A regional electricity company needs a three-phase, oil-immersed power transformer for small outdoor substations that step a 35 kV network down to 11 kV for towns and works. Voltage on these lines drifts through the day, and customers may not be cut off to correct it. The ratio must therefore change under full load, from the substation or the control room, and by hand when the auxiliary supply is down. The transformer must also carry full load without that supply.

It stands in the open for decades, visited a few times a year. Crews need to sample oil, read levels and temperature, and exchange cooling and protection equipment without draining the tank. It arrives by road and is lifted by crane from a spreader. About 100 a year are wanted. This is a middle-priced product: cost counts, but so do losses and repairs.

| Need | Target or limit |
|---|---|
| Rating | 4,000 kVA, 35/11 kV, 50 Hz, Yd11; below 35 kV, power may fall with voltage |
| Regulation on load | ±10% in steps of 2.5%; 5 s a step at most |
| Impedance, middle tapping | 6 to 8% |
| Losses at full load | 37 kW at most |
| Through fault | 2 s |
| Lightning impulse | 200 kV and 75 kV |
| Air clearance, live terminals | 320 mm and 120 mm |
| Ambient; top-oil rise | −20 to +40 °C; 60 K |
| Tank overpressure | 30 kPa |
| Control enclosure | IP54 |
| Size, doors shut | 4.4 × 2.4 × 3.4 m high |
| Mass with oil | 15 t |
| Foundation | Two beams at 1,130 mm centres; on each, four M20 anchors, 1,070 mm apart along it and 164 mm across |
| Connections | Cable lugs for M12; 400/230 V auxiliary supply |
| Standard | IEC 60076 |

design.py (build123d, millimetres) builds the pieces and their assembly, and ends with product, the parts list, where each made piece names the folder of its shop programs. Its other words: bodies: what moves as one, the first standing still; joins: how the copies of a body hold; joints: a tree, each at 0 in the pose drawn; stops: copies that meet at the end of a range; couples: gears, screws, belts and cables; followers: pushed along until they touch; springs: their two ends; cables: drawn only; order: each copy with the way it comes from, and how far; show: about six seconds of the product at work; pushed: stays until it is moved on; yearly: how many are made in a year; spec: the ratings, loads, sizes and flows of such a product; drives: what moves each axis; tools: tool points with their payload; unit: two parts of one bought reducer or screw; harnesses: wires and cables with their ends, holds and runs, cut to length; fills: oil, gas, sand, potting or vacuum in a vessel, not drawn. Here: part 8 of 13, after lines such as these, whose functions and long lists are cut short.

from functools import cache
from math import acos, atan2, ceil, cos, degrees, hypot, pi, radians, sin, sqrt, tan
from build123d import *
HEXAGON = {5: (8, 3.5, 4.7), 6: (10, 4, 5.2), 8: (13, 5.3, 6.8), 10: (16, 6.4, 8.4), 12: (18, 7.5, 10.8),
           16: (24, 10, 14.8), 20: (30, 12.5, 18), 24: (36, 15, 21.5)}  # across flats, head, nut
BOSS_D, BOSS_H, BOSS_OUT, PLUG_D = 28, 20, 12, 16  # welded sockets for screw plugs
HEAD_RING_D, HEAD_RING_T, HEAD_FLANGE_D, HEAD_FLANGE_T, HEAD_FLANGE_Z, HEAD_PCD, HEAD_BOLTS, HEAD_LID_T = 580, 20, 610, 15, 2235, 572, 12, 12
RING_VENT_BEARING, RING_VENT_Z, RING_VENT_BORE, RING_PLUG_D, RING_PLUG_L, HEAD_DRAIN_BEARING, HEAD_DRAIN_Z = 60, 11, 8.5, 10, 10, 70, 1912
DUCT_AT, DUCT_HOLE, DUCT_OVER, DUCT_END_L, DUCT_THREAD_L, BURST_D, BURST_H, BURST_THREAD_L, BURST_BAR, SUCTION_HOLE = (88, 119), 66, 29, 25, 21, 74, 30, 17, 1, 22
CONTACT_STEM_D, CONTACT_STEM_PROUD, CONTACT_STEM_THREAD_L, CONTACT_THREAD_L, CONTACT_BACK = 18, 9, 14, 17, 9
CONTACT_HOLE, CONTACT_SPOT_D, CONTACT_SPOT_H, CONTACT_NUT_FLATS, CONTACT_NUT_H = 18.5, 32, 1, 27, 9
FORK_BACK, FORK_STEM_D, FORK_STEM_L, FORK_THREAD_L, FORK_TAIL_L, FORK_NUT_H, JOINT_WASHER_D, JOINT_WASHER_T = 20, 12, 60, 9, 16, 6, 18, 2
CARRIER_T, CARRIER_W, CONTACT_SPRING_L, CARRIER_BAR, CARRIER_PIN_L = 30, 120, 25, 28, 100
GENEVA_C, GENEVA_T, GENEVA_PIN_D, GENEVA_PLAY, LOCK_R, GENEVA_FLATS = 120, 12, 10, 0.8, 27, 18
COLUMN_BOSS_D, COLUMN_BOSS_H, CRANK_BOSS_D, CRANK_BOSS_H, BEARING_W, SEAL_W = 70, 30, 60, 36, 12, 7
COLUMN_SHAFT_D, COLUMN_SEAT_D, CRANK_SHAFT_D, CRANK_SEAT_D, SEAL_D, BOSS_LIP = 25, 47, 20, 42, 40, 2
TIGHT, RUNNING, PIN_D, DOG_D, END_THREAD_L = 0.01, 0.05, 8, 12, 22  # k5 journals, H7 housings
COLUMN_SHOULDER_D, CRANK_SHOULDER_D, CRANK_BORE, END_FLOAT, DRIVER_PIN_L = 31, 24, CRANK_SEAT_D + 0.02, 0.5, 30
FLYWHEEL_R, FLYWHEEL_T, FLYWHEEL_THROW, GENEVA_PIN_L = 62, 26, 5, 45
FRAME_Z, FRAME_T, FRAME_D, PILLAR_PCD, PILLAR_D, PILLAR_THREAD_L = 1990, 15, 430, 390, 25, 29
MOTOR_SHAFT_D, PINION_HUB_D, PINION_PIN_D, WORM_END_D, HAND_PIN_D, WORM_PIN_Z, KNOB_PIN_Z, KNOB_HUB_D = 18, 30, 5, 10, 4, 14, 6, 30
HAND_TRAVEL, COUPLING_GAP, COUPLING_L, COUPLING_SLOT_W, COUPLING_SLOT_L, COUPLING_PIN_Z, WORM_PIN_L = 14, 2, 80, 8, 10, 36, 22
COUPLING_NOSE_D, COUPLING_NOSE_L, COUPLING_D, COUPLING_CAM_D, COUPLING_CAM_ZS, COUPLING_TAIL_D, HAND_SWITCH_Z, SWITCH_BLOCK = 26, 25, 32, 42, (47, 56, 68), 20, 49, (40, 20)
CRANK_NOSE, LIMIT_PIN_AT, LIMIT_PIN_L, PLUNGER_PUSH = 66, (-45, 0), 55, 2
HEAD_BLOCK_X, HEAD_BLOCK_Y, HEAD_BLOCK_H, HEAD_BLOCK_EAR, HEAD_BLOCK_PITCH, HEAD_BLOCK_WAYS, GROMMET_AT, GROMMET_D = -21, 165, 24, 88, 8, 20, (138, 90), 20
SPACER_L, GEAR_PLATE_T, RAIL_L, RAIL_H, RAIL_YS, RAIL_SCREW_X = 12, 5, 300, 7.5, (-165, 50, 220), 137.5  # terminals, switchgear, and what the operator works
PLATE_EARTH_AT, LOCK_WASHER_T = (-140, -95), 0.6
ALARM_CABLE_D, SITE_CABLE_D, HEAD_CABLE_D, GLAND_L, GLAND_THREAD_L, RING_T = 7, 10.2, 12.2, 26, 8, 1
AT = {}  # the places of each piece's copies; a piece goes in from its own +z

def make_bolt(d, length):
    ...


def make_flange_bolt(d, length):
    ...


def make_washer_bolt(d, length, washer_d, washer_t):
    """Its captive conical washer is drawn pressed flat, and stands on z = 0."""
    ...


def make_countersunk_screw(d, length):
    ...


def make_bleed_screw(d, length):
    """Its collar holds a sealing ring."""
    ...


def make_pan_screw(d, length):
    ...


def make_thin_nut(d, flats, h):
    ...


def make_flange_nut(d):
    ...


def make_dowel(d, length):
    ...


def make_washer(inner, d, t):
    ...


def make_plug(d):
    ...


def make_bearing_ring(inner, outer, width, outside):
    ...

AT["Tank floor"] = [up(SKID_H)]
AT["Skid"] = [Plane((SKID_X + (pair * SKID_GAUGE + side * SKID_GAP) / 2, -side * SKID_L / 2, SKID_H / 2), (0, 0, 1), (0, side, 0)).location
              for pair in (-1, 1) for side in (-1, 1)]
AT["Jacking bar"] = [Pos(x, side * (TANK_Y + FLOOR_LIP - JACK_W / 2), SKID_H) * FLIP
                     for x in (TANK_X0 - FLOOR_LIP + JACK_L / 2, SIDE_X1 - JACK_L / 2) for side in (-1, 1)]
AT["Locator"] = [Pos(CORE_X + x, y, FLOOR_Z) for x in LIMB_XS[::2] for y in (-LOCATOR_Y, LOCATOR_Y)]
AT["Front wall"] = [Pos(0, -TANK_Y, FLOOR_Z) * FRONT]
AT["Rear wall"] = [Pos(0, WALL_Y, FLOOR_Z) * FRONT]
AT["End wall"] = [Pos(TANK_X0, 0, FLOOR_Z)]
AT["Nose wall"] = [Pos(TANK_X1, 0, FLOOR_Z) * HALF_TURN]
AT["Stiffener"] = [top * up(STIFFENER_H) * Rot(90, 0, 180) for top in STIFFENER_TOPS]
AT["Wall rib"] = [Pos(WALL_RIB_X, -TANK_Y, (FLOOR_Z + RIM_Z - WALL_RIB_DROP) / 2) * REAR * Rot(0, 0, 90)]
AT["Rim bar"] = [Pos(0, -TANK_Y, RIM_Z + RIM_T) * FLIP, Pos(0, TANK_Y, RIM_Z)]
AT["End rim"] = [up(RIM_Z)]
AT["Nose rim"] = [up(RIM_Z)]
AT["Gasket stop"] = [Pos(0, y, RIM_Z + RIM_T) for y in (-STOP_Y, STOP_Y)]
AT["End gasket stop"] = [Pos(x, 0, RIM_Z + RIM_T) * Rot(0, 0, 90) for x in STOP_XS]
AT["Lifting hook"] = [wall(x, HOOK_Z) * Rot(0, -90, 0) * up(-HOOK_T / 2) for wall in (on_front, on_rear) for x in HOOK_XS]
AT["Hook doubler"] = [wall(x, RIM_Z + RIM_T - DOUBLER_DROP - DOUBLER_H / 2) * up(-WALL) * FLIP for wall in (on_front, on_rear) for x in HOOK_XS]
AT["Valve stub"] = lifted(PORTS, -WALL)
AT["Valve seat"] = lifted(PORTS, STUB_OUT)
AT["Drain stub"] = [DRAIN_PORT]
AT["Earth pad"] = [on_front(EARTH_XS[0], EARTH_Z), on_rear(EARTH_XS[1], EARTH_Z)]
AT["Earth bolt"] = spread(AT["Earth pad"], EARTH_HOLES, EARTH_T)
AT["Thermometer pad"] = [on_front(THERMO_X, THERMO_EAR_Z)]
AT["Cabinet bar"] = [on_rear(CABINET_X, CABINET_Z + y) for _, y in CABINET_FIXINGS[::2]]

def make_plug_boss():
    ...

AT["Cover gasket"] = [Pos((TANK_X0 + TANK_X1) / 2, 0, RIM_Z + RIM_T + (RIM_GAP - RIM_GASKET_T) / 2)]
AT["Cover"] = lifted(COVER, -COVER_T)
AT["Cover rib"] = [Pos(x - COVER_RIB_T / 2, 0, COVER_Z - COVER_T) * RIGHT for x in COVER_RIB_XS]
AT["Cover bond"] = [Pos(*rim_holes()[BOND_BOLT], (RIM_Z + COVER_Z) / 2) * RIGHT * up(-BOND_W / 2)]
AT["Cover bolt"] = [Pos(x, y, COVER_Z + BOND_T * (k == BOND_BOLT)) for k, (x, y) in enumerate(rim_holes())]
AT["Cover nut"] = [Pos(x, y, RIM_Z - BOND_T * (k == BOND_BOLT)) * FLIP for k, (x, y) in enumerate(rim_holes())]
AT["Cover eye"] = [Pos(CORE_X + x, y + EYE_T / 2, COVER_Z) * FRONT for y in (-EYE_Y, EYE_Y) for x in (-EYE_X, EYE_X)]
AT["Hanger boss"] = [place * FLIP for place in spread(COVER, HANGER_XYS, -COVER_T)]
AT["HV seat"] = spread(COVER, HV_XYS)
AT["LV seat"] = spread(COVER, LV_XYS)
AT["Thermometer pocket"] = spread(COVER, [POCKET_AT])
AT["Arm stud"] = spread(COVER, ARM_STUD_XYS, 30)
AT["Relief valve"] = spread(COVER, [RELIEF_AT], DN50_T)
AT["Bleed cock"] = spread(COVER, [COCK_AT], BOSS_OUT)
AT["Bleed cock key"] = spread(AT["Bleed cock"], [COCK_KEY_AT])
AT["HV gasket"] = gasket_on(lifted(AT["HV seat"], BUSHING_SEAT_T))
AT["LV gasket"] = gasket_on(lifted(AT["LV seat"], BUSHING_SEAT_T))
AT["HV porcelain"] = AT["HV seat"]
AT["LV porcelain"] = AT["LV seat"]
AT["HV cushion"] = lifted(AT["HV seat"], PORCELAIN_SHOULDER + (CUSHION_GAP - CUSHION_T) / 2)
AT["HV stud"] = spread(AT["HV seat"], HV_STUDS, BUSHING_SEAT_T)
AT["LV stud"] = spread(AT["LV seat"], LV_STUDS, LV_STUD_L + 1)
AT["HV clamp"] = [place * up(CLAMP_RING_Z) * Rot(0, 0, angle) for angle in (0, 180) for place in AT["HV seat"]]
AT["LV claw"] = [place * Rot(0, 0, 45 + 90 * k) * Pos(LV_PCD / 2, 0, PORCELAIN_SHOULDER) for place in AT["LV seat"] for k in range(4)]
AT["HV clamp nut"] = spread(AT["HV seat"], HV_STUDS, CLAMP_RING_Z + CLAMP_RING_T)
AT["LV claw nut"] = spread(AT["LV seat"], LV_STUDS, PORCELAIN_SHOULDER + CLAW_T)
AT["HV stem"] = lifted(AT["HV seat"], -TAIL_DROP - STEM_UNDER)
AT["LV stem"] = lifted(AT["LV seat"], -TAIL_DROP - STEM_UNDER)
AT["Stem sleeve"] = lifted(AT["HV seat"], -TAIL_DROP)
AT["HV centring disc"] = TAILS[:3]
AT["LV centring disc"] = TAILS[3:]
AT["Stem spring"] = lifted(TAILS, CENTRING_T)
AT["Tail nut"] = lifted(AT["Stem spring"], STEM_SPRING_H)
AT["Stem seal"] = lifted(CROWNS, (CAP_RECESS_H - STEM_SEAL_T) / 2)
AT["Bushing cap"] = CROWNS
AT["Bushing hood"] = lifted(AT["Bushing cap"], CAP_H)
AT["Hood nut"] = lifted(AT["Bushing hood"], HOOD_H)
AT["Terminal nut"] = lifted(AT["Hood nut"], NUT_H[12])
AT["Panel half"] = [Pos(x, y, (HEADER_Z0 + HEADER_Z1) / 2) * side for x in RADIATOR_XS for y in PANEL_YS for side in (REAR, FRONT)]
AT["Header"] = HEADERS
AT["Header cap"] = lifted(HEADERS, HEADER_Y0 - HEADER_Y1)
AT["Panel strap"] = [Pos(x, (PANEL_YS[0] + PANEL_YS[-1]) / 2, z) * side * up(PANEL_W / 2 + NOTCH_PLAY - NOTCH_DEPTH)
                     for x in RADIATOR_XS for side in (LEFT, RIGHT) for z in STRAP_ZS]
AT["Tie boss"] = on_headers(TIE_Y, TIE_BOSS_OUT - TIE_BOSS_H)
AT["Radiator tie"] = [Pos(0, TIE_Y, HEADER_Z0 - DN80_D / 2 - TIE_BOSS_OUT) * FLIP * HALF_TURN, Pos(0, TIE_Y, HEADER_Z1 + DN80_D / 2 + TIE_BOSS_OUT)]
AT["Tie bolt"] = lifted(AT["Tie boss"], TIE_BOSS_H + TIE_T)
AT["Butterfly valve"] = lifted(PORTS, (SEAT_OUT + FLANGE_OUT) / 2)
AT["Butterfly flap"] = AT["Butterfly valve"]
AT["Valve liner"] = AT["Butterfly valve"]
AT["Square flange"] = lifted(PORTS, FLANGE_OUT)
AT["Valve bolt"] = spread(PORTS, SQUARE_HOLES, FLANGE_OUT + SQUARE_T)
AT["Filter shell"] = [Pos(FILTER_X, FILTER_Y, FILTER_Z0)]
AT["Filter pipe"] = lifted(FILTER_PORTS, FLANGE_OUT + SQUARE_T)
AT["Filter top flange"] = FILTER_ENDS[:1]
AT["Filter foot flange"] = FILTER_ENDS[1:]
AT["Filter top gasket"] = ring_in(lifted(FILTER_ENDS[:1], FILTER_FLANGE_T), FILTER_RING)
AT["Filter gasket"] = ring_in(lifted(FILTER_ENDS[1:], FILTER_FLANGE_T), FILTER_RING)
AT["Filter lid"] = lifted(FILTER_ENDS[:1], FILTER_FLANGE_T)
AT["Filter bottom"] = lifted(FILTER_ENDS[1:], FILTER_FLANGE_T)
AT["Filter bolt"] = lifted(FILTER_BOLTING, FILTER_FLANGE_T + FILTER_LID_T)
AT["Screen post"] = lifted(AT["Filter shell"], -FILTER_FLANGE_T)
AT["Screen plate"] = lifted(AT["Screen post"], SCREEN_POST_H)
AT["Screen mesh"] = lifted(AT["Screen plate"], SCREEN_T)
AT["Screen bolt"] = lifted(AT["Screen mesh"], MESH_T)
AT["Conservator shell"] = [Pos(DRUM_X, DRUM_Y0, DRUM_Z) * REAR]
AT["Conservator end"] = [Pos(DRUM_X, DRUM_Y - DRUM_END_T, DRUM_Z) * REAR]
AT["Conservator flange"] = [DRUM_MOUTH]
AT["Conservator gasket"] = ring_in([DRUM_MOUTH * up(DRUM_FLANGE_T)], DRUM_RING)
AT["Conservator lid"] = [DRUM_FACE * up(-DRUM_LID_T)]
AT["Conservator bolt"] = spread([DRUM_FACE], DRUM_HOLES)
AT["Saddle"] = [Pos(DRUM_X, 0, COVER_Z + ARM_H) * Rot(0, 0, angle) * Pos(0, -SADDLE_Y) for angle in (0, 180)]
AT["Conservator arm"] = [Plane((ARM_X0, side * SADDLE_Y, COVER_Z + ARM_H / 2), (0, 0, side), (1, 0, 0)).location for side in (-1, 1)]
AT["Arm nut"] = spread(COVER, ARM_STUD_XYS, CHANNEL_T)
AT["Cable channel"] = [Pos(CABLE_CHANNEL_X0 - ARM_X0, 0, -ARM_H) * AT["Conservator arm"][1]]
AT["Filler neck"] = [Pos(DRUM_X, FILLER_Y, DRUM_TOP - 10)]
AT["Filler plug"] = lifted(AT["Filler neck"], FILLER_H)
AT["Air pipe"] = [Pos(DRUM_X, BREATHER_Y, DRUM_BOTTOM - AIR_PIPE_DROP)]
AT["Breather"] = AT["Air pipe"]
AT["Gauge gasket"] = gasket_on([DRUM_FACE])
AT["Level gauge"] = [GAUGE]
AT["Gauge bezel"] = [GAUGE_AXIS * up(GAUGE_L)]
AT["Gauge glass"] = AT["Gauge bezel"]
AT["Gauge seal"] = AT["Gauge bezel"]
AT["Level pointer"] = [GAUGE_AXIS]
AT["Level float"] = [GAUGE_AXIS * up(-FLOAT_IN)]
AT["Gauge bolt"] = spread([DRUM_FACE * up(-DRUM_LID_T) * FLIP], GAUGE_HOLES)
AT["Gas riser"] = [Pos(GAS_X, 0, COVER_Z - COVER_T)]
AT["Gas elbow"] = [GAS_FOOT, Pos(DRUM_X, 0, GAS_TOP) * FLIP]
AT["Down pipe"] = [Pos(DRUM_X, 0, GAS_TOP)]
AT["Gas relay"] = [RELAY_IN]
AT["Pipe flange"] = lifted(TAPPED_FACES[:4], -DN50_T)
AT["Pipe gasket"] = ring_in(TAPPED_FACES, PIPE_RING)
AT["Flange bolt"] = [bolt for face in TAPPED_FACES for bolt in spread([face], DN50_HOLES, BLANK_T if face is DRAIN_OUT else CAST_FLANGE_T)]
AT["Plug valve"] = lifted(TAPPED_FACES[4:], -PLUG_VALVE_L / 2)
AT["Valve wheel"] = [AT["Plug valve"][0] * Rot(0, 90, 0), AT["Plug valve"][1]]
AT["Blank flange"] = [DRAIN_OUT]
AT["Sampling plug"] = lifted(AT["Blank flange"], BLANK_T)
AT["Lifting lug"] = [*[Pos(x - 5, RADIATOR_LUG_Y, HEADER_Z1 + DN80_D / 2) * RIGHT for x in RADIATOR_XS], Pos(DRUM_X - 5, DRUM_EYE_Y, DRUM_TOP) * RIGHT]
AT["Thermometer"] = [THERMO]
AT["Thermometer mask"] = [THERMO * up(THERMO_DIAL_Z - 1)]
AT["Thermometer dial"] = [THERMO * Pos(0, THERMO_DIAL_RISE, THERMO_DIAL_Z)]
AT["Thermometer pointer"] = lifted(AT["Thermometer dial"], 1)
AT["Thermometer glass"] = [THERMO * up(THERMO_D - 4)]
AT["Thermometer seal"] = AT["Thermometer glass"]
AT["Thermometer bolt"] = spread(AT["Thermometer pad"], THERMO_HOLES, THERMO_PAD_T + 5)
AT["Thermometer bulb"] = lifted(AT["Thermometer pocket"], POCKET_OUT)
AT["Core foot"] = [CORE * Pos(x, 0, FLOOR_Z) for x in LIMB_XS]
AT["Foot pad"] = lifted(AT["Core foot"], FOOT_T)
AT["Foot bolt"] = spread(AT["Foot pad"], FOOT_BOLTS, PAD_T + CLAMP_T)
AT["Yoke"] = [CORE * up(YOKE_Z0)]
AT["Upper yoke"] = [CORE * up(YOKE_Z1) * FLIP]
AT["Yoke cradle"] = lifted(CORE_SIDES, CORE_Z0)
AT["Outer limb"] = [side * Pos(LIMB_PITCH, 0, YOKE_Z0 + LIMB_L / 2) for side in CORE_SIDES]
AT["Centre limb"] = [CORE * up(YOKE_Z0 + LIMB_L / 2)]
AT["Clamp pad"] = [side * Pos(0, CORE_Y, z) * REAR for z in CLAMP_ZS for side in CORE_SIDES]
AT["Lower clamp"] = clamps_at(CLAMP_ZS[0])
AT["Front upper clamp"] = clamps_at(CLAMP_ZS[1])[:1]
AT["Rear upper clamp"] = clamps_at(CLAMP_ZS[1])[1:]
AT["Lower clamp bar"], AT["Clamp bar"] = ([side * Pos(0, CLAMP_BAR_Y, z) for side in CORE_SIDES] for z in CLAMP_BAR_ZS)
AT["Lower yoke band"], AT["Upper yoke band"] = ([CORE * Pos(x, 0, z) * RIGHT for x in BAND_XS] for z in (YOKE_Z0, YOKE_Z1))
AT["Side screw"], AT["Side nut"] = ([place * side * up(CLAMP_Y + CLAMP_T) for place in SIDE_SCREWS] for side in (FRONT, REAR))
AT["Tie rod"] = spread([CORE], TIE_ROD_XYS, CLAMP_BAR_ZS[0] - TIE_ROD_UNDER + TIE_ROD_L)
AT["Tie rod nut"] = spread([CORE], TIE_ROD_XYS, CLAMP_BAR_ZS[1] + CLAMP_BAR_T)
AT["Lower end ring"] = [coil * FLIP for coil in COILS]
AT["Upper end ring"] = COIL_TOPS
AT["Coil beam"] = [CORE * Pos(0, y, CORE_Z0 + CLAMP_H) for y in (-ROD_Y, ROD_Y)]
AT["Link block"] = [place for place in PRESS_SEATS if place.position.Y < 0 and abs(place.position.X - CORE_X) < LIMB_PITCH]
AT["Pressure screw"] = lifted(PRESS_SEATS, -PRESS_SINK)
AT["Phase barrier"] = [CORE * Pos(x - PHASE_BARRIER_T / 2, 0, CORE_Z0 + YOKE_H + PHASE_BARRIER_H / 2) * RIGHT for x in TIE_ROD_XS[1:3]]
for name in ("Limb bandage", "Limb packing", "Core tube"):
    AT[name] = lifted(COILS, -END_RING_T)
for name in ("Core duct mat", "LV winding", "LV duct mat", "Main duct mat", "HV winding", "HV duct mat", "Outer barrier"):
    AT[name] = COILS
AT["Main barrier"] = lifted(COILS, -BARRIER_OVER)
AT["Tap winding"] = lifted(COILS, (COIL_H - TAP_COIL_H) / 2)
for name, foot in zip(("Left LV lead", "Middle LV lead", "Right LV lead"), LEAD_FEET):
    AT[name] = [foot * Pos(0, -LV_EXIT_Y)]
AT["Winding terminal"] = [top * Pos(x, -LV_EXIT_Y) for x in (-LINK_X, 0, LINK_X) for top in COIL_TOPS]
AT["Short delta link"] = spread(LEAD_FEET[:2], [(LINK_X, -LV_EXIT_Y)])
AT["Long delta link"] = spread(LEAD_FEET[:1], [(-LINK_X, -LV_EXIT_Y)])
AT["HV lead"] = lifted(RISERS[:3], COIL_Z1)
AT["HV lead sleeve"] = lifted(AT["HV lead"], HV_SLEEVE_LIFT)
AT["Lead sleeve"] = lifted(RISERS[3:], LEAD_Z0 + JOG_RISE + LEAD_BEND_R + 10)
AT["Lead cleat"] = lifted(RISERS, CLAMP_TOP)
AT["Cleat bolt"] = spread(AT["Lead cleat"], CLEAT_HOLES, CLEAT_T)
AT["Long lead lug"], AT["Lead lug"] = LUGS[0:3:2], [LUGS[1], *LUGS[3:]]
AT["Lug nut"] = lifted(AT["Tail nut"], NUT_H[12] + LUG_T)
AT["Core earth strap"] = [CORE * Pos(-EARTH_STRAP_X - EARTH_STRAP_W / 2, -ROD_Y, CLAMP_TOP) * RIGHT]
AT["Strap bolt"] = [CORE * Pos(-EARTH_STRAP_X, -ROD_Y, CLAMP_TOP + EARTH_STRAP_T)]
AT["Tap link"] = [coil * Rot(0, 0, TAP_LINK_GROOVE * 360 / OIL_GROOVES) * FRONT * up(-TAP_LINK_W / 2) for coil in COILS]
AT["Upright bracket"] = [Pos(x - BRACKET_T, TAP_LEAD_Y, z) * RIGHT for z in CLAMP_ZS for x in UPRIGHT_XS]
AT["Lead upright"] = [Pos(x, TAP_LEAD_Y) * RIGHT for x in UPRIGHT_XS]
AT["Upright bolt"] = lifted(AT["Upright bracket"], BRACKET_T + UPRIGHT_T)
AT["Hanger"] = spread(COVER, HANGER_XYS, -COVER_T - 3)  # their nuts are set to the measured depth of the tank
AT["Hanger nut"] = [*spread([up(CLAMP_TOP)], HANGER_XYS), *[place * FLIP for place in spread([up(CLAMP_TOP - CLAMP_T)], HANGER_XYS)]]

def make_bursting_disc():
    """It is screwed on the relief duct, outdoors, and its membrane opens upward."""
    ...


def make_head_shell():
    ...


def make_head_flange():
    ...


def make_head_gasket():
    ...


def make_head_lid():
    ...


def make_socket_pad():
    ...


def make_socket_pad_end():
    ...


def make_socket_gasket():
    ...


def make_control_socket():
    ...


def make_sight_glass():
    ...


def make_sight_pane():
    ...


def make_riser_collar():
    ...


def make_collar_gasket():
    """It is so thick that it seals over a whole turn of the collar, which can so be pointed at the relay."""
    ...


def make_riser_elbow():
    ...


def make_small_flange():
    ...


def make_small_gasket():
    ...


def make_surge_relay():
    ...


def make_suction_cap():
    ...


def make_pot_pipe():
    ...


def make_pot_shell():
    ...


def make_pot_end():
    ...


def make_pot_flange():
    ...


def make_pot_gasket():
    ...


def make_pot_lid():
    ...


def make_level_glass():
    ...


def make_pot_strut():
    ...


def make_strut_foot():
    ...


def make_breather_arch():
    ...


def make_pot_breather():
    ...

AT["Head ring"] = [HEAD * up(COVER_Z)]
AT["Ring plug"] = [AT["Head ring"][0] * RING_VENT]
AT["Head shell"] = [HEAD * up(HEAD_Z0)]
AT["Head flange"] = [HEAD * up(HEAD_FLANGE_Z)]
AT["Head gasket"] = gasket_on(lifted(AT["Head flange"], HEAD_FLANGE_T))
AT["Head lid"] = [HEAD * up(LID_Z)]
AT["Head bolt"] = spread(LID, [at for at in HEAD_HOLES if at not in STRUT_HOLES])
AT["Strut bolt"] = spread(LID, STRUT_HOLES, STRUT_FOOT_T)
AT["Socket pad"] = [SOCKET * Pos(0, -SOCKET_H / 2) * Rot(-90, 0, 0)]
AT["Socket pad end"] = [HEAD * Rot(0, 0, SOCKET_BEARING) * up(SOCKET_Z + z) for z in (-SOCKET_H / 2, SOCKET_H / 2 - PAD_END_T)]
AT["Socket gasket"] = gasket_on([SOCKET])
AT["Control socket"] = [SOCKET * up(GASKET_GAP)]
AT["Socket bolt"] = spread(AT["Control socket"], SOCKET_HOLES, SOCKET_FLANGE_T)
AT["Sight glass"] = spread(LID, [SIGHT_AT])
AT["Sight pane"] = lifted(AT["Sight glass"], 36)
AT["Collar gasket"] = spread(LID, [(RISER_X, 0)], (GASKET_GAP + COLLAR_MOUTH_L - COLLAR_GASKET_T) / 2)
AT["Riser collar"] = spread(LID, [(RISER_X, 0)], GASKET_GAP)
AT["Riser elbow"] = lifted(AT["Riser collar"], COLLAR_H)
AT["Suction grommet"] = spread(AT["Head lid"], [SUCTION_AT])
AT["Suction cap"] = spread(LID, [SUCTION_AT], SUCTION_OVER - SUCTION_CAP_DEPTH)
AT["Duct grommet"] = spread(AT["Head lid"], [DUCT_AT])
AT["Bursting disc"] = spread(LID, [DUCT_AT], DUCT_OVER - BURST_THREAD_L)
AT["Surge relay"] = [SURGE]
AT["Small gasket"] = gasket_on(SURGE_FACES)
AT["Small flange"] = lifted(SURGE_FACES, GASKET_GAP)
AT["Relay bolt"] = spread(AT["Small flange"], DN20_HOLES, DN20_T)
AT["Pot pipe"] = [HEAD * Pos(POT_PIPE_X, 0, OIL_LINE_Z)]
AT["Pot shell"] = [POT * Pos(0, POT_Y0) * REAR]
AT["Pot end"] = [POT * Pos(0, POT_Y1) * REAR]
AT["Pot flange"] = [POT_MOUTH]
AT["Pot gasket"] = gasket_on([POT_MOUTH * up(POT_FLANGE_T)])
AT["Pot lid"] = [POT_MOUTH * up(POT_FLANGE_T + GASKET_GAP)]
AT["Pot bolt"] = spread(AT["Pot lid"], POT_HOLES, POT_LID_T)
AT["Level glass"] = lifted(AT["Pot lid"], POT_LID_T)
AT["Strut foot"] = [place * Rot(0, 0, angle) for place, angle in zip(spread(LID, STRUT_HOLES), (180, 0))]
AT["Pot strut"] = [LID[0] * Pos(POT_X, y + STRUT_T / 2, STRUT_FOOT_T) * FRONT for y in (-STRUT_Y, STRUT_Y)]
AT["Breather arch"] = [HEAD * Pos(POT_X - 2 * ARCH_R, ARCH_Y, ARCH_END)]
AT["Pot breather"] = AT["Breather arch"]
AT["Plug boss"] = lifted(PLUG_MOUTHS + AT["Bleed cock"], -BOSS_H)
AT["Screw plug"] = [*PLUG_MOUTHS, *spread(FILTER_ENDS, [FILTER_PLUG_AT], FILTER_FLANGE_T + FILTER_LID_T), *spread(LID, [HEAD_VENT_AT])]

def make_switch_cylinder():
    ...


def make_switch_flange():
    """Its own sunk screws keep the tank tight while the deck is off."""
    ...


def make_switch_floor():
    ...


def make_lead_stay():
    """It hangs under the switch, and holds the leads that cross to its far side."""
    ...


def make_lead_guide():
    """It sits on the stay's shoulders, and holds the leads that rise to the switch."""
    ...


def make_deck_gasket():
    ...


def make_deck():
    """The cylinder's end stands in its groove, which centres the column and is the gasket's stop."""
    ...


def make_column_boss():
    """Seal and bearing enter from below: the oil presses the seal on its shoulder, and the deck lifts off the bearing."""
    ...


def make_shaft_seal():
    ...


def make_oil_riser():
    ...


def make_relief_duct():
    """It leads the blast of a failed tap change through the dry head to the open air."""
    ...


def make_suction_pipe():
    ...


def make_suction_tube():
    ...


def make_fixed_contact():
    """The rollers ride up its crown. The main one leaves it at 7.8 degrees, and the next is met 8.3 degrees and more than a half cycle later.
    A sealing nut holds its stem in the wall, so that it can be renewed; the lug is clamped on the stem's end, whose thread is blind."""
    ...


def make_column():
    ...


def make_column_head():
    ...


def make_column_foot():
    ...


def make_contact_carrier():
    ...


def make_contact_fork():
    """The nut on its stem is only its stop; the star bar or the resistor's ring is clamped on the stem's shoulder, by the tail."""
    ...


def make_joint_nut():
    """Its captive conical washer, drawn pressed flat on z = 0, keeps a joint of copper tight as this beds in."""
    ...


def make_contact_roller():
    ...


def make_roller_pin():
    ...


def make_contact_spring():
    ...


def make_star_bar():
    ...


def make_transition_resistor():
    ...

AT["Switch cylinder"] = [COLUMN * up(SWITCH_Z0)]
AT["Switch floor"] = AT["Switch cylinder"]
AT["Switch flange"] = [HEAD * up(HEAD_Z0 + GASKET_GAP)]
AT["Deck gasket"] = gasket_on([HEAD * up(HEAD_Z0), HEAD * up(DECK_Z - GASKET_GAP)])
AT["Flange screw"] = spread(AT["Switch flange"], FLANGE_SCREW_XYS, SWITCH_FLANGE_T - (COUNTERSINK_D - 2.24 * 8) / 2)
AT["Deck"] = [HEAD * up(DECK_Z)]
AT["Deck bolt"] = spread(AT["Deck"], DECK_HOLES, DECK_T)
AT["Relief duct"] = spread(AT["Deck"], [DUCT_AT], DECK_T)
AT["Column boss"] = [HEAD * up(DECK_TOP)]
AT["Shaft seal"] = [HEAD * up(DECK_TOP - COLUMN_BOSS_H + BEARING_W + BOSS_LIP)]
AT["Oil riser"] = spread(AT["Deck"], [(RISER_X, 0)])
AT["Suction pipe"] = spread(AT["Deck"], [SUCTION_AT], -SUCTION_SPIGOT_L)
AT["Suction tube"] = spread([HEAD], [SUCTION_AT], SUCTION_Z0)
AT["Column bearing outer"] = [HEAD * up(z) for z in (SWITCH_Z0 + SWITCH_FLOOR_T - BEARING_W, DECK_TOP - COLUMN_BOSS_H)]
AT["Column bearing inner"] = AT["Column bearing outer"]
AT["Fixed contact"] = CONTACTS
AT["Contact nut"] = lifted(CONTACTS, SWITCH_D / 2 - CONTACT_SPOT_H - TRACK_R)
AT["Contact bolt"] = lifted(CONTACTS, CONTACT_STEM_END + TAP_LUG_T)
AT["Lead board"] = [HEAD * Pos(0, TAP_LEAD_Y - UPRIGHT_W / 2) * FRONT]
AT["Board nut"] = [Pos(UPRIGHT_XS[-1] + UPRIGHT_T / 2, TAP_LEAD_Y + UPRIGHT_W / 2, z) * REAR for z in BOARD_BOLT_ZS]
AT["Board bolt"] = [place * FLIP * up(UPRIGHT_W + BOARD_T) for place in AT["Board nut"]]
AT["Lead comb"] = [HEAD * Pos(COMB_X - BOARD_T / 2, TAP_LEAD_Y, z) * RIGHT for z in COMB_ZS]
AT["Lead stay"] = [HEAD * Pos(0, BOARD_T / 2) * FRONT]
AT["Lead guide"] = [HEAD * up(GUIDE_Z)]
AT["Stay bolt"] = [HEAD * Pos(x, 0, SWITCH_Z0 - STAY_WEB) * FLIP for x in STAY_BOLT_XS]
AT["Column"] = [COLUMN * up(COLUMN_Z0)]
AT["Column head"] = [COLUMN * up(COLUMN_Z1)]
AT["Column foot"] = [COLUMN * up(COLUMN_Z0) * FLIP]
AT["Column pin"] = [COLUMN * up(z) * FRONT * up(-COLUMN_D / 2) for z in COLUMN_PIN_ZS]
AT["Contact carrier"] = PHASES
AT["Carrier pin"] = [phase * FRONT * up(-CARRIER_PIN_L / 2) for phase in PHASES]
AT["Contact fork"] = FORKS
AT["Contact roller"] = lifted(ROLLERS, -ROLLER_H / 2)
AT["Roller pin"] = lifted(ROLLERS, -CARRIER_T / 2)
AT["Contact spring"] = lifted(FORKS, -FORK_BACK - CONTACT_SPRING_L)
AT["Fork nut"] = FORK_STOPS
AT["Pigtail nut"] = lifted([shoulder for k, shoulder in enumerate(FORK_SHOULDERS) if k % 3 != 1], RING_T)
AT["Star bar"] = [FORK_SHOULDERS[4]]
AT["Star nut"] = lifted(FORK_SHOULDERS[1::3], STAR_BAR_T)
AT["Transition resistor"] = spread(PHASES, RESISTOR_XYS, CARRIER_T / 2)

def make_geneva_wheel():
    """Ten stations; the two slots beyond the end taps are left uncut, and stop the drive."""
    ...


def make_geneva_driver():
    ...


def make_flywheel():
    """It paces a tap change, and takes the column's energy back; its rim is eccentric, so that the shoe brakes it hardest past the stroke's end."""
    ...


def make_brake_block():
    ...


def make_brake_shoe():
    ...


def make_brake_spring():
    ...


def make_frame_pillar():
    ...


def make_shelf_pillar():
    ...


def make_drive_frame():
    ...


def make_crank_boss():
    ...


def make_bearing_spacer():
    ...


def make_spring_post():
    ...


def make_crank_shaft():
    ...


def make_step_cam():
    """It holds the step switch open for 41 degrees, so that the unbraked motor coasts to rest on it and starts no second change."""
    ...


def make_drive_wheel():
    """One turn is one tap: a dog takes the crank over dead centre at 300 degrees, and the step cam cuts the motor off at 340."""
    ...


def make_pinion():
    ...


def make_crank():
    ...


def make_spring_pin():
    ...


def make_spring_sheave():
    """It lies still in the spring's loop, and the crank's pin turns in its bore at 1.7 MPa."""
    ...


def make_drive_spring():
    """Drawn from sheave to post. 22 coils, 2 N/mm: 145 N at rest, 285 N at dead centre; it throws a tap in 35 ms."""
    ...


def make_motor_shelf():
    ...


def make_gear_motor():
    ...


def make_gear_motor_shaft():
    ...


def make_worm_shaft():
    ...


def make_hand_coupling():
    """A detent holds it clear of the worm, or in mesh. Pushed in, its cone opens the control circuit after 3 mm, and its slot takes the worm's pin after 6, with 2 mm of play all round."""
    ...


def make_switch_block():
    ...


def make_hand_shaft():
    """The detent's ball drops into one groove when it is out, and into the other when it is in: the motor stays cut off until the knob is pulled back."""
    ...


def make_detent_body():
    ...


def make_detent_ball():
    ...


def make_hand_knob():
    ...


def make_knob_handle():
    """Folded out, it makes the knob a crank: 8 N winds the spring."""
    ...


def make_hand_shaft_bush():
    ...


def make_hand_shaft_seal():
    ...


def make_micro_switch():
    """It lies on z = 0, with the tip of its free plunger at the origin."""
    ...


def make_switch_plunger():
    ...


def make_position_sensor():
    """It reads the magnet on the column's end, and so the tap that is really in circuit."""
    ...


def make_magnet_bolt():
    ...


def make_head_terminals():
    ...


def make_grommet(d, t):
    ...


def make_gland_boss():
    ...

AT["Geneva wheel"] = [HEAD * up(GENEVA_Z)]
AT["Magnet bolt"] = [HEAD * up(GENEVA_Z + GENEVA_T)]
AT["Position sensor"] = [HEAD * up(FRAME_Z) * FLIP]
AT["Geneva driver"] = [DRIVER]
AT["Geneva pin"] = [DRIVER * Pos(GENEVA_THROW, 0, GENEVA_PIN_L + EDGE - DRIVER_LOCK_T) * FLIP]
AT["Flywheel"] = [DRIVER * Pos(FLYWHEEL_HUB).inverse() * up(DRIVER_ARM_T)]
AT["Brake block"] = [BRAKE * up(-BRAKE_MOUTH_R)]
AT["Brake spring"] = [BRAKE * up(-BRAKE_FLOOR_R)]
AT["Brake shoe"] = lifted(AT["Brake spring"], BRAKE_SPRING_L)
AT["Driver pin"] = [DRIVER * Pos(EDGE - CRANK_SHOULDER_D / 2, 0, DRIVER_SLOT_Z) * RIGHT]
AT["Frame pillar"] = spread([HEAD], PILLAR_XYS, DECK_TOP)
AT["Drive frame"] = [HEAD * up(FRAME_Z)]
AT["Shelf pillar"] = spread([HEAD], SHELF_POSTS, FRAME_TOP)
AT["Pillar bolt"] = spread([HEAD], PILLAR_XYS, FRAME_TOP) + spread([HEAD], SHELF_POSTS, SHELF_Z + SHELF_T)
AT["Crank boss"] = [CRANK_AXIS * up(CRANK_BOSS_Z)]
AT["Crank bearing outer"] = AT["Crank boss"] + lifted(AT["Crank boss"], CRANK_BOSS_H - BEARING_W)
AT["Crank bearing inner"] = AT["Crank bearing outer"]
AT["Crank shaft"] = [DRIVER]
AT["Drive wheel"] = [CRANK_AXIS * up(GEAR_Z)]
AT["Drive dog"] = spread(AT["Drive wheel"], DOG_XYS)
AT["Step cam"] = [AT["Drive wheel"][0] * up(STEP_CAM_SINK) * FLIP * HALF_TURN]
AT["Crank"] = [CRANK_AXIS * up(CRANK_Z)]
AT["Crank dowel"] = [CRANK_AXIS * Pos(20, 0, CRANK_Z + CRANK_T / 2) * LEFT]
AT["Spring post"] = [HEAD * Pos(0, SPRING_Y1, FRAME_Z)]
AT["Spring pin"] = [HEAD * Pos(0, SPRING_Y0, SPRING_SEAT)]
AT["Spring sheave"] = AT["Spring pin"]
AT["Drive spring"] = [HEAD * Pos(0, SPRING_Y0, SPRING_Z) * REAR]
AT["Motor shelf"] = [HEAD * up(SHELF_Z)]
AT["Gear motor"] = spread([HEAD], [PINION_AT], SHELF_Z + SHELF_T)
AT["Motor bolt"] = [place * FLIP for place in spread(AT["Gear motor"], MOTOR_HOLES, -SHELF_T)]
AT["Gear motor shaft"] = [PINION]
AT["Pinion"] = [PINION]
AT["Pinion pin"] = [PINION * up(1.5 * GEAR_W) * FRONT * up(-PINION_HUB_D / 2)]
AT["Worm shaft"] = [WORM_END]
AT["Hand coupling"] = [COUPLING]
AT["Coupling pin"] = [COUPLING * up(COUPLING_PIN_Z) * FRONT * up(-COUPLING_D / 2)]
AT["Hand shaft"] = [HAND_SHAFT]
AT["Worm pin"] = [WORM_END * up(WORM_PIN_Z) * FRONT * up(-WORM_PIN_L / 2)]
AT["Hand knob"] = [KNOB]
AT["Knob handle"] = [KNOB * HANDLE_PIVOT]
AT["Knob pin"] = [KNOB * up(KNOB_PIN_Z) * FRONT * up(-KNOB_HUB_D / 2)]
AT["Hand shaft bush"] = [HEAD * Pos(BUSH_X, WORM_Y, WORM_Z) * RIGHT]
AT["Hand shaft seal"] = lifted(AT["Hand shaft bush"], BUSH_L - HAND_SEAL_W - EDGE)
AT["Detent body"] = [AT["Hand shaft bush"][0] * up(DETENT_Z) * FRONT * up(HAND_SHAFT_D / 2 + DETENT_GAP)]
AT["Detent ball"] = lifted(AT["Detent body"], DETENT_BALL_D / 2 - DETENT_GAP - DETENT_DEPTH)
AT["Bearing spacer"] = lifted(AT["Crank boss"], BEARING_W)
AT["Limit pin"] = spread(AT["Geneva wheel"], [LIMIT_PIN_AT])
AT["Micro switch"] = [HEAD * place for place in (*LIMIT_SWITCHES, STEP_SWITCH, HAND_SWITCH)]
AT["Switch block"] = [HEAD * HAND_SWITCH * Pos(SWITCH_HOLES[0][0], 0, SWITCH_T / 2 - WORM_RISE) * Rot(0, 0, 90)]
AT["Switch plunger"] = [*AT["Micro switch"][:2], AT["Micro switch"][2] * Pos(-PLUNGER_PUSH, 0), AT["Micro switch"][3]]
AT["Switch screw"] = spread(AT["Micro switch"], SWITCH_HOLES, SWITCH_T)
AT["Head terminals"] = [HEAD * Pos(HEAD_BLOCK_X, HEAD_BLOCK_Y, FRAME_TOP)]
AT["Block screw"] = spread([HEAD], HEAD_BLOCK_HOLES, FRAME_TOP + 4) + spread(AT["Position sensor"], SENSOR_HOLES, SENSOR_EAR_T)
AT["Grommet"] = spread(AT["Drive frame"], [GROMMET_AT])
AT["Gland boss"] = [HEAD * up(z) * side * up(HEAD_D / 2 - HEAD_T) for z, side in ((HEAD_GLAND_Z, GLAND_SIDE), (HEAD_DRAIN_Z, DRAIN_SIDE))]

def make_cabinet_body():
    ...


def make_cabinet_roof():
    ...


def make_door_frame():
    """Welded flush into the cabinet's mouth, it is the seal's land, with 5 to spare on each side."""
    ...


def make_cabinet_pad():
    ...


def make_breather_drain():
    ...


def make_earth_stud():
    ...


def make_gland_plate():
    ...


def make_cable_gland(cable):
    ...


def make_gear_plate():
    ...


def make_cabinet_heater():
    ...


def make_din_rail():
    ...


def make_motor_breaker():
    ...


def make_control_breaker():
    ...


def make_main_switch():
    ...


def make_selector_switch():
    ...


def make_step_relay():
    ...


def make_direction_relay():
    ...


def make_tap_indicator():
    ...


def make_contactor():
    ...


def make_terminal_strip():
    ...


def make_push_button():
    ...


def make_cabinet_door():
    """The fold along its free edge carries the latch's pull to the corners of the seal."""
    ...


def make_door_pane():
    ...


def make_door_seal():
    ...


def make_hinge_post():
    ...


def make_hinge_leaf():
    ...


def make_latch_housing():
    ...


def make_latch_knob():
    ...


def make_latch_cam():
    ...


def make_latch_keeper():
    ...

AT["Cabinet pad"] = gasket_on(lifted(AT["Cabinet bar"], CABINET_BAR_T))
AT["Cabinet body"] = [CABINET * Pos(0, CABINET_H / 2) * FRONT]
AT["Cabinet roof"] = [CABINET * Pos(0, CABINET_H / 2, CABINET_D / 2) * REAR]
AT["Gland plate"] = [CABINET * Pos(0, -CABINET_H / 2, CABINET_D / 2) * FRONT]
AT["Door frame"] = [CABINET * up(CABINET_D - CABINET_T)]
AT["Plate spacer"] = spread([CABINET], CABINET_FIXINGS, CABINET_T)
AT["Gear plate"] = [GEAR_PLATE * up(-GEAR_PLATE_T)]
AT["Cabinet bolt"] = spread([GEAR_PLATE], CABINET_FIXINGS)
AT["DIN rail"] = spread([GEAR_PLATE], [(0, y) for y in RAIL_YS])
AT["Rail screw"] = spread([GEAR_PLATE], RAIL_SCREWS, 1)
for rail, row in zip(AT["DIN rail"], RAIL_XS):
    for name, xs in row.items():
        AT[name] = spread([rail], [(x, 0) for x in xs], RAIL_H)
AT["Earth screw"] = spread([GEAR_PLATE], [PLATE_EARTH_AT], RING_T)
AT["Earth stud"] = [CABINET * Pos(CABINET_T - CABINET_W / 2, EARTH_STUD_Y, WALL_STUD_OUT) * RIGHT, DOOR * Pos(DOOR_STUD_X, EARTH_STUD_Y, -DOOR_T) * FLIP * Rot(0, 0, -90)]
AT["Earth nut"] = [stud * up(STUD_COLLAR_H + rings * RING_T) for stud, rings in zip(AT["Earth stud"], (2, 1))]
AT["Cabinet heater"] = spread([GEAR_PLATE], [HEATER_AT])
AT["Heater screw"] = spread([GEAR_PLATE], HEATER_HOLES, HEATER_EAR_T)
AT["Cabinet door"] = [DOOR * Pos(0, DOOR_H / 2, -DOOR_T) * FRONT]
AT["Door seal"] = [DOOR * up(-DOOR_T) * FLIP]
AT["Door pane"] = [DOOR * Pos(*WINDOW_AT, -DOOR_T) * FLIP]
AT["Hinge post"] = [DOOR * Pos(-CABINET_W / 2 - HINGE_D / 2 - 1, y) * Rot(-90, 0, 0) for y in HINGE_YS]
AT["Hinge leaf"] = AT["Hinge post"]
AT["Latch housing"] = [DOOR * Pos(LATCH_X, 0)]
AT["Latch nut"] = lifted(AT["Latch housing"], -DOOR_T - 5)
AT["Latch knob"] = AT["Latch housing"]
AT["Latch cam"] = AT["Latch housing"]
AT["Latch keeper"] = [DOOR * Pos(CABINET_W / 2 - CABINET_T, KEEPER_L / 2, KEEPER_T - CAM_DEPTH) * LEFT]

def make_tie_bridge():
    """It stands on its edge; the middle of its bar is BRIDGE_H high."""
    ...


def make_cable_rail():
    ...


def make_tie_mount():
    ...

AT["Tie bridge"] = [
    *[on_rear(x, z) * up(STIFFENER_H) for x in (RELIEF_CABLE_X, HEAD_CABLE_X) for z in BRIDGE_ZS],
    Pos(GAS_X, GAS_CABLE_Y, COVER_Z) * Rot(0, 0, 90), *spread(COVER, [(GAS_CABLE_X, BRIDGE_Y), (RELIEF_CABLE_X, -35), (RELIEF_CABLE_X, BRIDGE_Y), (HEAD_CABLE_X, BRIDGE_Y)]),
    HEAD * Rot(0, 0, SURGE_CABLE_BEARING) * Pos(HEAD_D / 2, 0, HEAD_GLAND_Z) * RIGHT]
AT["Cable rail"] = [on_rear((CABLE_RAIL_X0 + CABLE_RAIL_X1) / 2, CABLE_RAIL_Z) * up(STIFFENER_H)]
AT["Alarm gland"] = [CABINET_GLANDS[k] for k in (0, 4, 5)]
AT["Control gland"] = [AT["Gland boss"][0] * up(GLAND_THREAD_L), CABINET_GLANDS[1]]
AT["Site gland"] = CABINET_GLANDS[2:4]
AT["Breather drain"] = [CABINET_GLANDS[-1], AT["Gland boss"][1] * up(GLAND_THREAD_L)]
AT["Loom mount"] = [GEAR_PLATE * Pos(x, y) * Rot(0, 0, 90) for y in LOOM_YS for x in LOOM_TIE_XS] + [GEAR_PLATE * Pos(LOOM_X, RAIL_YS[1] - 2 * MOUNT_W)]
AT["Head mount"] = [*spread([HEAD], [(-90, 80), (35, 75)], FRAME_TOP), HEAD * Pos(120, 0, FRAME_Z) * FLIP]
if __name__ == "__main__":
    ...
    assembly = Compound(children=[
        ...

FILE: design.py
        AT["Ring plug"][0] * make_bleed_screw(RING_PLUG_D, RING_PLUG_L),  # Ring plug-1
        AT["Head shell"][0] * make_head_shell(),  # Head shell-1
        AT["Head flange"][0] * make_head_flange(),  # Head flange-1
        AT["Head gasket"][0] * make_head_gasket(),  # Head gasket-1
        AT["Head lid"][0] * make_head_lid(),  # Head lid-1
        *[place * make_bolt(12, 30) for place in AT["Head bolt"]],  # Head bolt
        *[place * make_bolt(12, 60) for place in AT["Strut bolt"]],  # Strut bolt
        AT["Socket pad"][0] * make_socket_pad(),  # Socket pad-1
        *[place * make_socket_pad_end() for place in AT["Socket pad end"]],  # Socket pad end
        AT["Socket gasket"][0] * make_socket_gasket(),  # Socket gasket-1
        AT["Control socket"][0] * make_control_socket(),  # Control socket-1
        *[place * make_bolt(6, 16) for place in AT["Socket bolt"]],  # Socket bolt
        AT["Sight glass"][0] * make_sight_glass(),  # Sight glass-1
        AT["Sight pane"][0] * make_sight_pane(),  # Sight pane-1
        AT["Collar gasket"][0] * make_collar_gasket(),  # Collar gasket-1
        AT["Riser collar"][0] * make_riser_collar(),  # Riser collar-1
        AT["Riser elbow"][0] * make_riser_elbow(),  # Riser elbow-1
        AT["Suction grommet"][0] * make_grommet(SUCTION_HOLE, HEAD_LID_T),  # Suction grommet-1
        AT["Suction cap"][0] * make_suction_cap(),  # Suction cap-1
        AT["Duct grommet"][0] * make_grommet(DUCT_HOLE, HEAD_LID_T),  # Duct grommet-1
        AT["Bursting disc"][0] * make_bursting_disc(),  # Bursting disc-1
        AT["Surge relay"][0] * make_surge_relay(),  # Surge relay-1
        *[place * make_small_gasket() for place in AT["Small gasket"]],  # Small gasket
        *[place * make_small_flange() for place in AT["Small flange"]],  # Small flange
        *[place * make_bolt(8, 25) for place in AT["Relay bolt"]],  # Relay bolt
        AT["Pot pipe"][0] * make_pot_pipe(),  # Pot pipe-1
        AT["Pot shell"][0] * make_pot_shell(),  # Pot shell-1
        AT["Pot end"][0] * make_pot_end(),  # Pot end-1
        AT["Pot flange"][0] * make_pot_flange(),  # Pot flange-1
        AT["Pot gasket"][0] * make_pot_gasket(),  # Pot gasket-1
        AT["Pot lid"][0] * make_pot_lid(),  # Pot lid-1
        *[place * make_bolt(8, 25) for place in AT["Pot bolt"]],  # Pot bolt
        AT["Level glass"][0] * make_level_glass(),  # Level glass-1
        *[place * make_strut_foot() for place in AT["Strut foot"]],  # Strut foot
        *[place * make_pot_strut() for place in AT["Pot strut"]],  # Pot strut
        AT["Breather arch"][0] * make_breather_arch(),  # Breather arch-1
        AT["Pot breather"][0] * make_pot_breather(),  # Pot breather-1
        *[place * make_plug_boss() for place in AT["Plug boss"]],  # Plug boss
        *[place * make_plug(PLUG_D) for place in AT["Screw plug"]],  # Screw plug
        AT["Switch cylinder"][0] * make_switch_cylinder(),  # Switch cylinder-1
        AT["Switch floor"][0] * make_switch_floor(),  # Switch floor-1
        AT["Lead stay"][0] * make_lead_stay(),  # Lead stay-1
        AT["Lead guide"][0] * make_lead_guide(),  # Lead guide-1
        *[place * make_bolt(8, 45) for place in AT["Stay bolt"]],  # Stay bolt
        AT["Switch flange"][0] * make_switch_flange(),  # Switch flange-1
        *[place * make_countersunk_screw(8, 30) for place in AT["Flange screw"]],  # Flange screw
        *[place * make_deck_gasket() for place in AT["Deck gasket"]],  # Deck gasket
        AT["Deck"][0] * make_deck(),  # Deck-1
        *[place * make_bolt(10, 50) for place in AT["Deck bolt"]],  # Deck bolt
        AT["Relief duct"][0] * make_relief_duct(),  # Relief duct-1
        AT["Column boss"][0] * make_column_boss(),  # Column boss-1
        AT["Shaft seal"][0] * make_shaft_seal(),  # Shaft seal-1
        AT["Oil riser"][0] * make_oil_riser(),  # Oil riser-1
        AT["Suction pipe"][0] * make_suction_pipe(),  # Suction pipe-1
        AT["Suction tube"][0] * make_suction_tube(),  # Suction tube-1
        *[place * make_bearing_ring(COLUMN_SHAFT_D, COLUMN_SEAT_D, BEARING_W, True) for place in AT["Column bearing outer"]],  # Column bearing outer
        *[place * make_bearing_ring(COLUMN_SHAFT_D, COLUMN_SEAT_D, BEARING_W, False) for place in AT["Column bearing inner"]],  # Column bearing inner
        *[place * make_fixed_contact() for place in AT["Fixed contact"]],  # Fixed contact
        *[place * make_thin_nut(CONTACT_STEM_D, CONTACT_NUT_FLATS, CONTACT_NUT_H) for place in AT["Contact nut"]],  # Contact nut
        *[place * make_washer_bolt(8, 16, JOINT_WASHER_D, JOINT_WASHER_T) for place in AT["Contact bolt"]],  # Contact bolt
        AT["Column"][0] * make_column(),  # Column-1
        AT["Column head"][0] * make_column_head(),  # Column head-1
        AT["Column foot"][0] * make_column_foot(),  # Column foot-1
        *[place * make_dowel(8, 60) for place in AT["Column pin"]],  # Column pin
        *[place * make_contact_carrier() for place in AT["Contact carrier"]],  # Contact carrier
        *[place * make_dowel(8, CARRIER_PIN_L) for place in AT["Carrier pin"]],  # Carrier pin
        *[place * make_contact_fork() for place in AT["Contact fork"]],  # Contact fork
        *[place * make_contact_roller() for place in AT["Contact roller"]],  # Contact roller
        *[place * make_roller_pin() for place in AT["Roller pin"]],  # Roller pin
        *[place * make_contact_spring() for place in AT["Contact spring"]],  # Contact spring
        *[place * make_thin_nut(FORK_STEM_D, HEXAGON[FORK_STEM_D][0], FORK_NUT_H) for place in AT["Fork nut"]],  # Fork nut
        *[place * make_joint_nut() for place in AT["Pigtail nut"]],  # Pigtail nut

        AT["Star bar"][0] * make_star_bar(),  # Star bar-1
        *[place * make_joint_nut() for place in AT["Star nut"]],  # Star nut
        *[place * make_transition_resistor() for place in AT["Transition resistor"]],  # Transition resistor
        AT["Geneva wheel"][0] * make_geneva_wheel(),  # Geneva wheel-1
        AT["Magnet bolt"][0] * make_magnet_bolt(),  # Magnet bolt-1
        AT["Position sensor"][0] * make_position_sensor(),  # Position sensor-1
        AT["Geneva driver"][0] * make_geneva_driver(),  # Geneva driver-1
        AT["Geneva pin"][0] * make_dowel(GENEVA_PIN_D, GENEVA_PIN_L),  # Geneva pin-1
        AT["Flywheel"][0] * make_flywheel(),  # Flywheel-1
        AT["Brake block"][0] * make_brake_block(),  # Brake block-1
        AT["Brake shoe"][0] * make_brake_shoe(),  # Brake shoe-1
        AT["Brake spring"][0] * make_brake_spring(),  # Brake spring-1
        AT["Driver pin"][0] * make_dowel(PIN_D, DRIVER_PIN_L),  # Driver pin-1
        *[place * make_frame_pillar() for place in AT["Frame pillar"]],  # Frame pillar
        AT["Drive frame"][0] * make_drive_frame(),  # Drive frame-1
        *[place * make_shelf_pillar() for place in AT["Shelf pillar"]],  # Shelf pillar
        *[place * make_flange_bolt(10, 30) for place in AT["Pillar bolt"]],  # Pillar bolt
        AT["Crank boss"][0] * make_crank_boss(),  # Crank boss-1
        *[place * make_bearing_ring(CRANK_SHAFT_D, CRANK_SEAT_D, BEARING_W, True) for place in AT["Crank bearing outer"]],  # Crank bearing outer
        *[place * make_bearing_ring(CRANK_SHAFT_D, CRANK_SEAT_D, BEARING_W, False) for place in AT["Crank bearing inner"]],  # Crank bearing inner
        AT["Crank shaft"][0] * make_crank_shaft(),  # Crank shaft-1
        AT["Drive wheel"][0] * make_drive_wheel(),  # Drive wheel-1
        *[place * make_dowel(DOG_D, 32) for place in AT["Drive dog"]],  # Drive dog
        AT["Step cam"][0] * make_step_cam(),  # Step cam-1
        AT["Crank"][0] * make_crank(),  # Crank-1
        AT["Crank dowel"][0] * make_dowel(8, 40),  # Crank dowel-1
        AT["Spring post"][0] * make_spring_post(),  # Spring post-1
        AT["Spring pin"][0] * make_spring_pin(),  # Spring pin-1
        AT["Spring sheave"][0] * make_spring_sheave(),  # Spring sheave-1
        AT["Drive spring"][0] * make_drive_spring(),  # Drive spring-1
        AT["Motor shelf"][0] * make_motor_shelf(),  # Motor shelf-1
        AT["Gear motor"][0] * make_gear_motor(),  # Gear motor-1
        *[place * make_flange_bolt(6, 20) for place in AT["Motor bolt"]],  # Motor bolt
        AT["Gear motor shaft"][0] * make_gear_motor_shaft(),  # Gear motor shaft-1
        AT["Pinion"][0] * make_pinion(),  # Pinion-1
        AT["Pinion pin"][0] * make_dowel(5, 30),  # Pinion pin-1
        AT["Worm shaft"][0] * make_worm_shaft(),  # Worm shaft-1
        AT["Hand shaft"][0] * make_hand_shaft(),  # Hand shaft-1
        AT["Worm pin"][0] * make_dowel(HAND_PIN_D, WORM_PIN_L),  # Worm pin-1
        AT["Hand coupling"][0] * make_hand_coupling(),  # Hand coupling-1
        AT["Coupling pin"][0] * make_dowel(HAND_PIN_D, COUPLING_D),  # Coupling pin-1
        AT["Switch block"][0] * make_switch_block(),  # Switch block-1
        AT["Hand knob"][0] * make_hand_knob(),  # Hand knob-1
        AT["Knob handle"][0] * make_knob_handle(),  # Knob handle-1
        AT["Knob pin"][0] * make_dowel(4, 30),  # Knob pin-1
        AT["Hand shaft bush"][0] * make_hand_shaft_bush(),  # Hand shaft bush-1
        AT["Hand shaft seal"][0] * make_hand_shaft_seal(),  # Hand shaft seal-1
        AT["Detent body"][0] * make_detent_body(),  # Detent body-1
        AT["Detent ball"][0] * make_detent_ball(),  # Detent ball-1
        AT["Bearing spacer"][0] * make_bearing_spacer(),  # Bearing spacer-1
        AT["Limit pin"][0] * make_dowel(DOG_D, LIMIT_PIN_L),  # Limit pin-1
        *[place * make_micro_switch() for place in AT["Micro switch"]],  # Micro switch
        *[place * make_switch_plunger() for place in AT["Switch plunger"]],  # Switch plunger
        *[place * make_pan_screw(4, 25) for place in AT["Switch screw"]],  # Switch screw
        AT["Head terminals"][0] * make_head_terminals(),  # Head terminals-1
        *[place * make_pan_screw(4, 12) for place in AT["Block screw"]],  # Block screw
        AT["Grommet"][0] * make_grommet(GROMMET_D, FRAME_T),  # Grommet-1
        *[place * make_gland_boss() for place in AT["Gland boss"]],  # Gland boss
        AT["Cabinet body"][0] * make_cabinet_body(),  # Cabinet body-1
        *[place * make_cabinet_pad() for place in AT["Cabinet pad"]],  # Cabinet pad
        AT["Cabinet roof"][0] * make_cabinet_roof(),  # Cabinet roof-1
        AT["Door frame"][0] * make_door_frame(),  # Door frame-1
        AT["Gland plate"][0] * make_gland_plate(),  # Gland plate-1
        *[place * make_breather_drain() for place in AT["Breather drain"]],  # Breather drain
        *[place * make_washer(8.4, 20, SPACER_L) for place in AT["Plate spacer"]],  # Plate spacer
        AT["Gear plate"][0] * make_gear_plate(),  # Gear plate-1
        *[place * make_bolt(8, 35) for place in AT["Cabinet bolt"]],  # Cabinet bolt
        *[place * make_din_rail() for place in AT["DIN rail"]],  # DIN rail
        *[place * make_bolt(5, 8) for place in AT["Rail screw"]],  # Rail screw
        AT["Terminal strip"][0] * make_terminal_strip(),  # Terminal strip-1
        AT["Motor breaker"][0] * make_motor_breaker(),  # Motor breaker-1
        AT["Control breaker"][0] * make_control_breaker(),  # Control breaker-1
        *[place * make_contactor() for place in AT["Contactor"]],  # Contactor
        AT["Cabinet door"][0] * make_cabinet_door(),  # Cabinet door-1
        AT["Door seal"][0] * make_door_seal(),  # Door seal-1
        AT["Door pane"][0] * make_door_pane(),  # Door pane-1
        *[place * make_hinge_post() for place in AT["Hinge post"]],  # Hinge post
        *[place * make_hinge_leaf() for place in AT["Hinge leaf"]],  # Hinge leaf
        AT["Latch housing"][0] * make_latch_housing(),  # Latch housing-1
        AT["Latch nut"][0] * make_thin_nut(22, 27, 5),  # Latch nut-1
        AT["Latch knob"][0] * make_latch_knob(),  # Latch knob-1
        AT["Latch cam"][0] * make_latch_cam(),  # Latch cam-1
        AT["Latch keeper"][0] * make_latch_keeper(),  # Latch keeper-1
        *[place * make_push_button() for place in AT["Push button"]],  # Push button
        AT["Stop button"][0] * make_push_button(),  # Stop button-1
        *[place * make_step_relay() for place in AT["Step relay"]],  # Step relay
        AT["Direction relay"][0] * make_direction_relay(),  # Direction relay-1
        AT["Main switch"][0] * make_main_switch(),  # Main switch-1
        AT["Selector switch"][0] * make_selector_switch(),  # Selector switch-1
        AT["Tap indicator"][0] * make_tap_indicator(),  # Tap indicator-1
        AT["Earth screw"][0] * make_washer_bolt(5, 8, 10, LOCK_WASHER_T),  # Earth screw-1
        *[place * make_earth_stud() for place in AT["Earth stud"]],  # Earth stud
        *[place * make_flange_nut(6) for place in AT["Earth nut"]],  # Earth nut
        AT["Cabinet heater"][0] * make_cabinet_heater(),  # Cabinet heater-1
        *[place * make_pan_screw(4, 8) for place in AT["Heater screw"]],  # Heater screw
        *[place * make_tie_bridge() for place in AT["Tie bridge"]],  # Tie bridge
        AT["Cable rail"][0] * make_cable_rail(),  # Cable rail-1
        *[place * make_cable_gland(ALARM_CABLE_D) for place in AT["Alarm gland"]],  # Alarm gland
        *[place * make_cable_gland(HEAD_CABLE_D) for place in AT["Control gland"]],  # Control gland
        *[place * make_cable_gland(SITE_CABLE_D) for place in AT["Site gland"]],  # Site gland
        *[place * make_tie_mount() for place in AT["Loom mount"]],  # Loom mount
        *[place * make_tie_mount() for place in AT["Head mount"]],  # Head mount
    ])

# ---------------------------------------------------------------- pieces

GREY, CLAMP_RED, DULL_RED, PAPER, ZINC = "#9aa0a0 paint", "#8a3c22 paint", "#74403c paint", "#b58b55", "zinc steel"
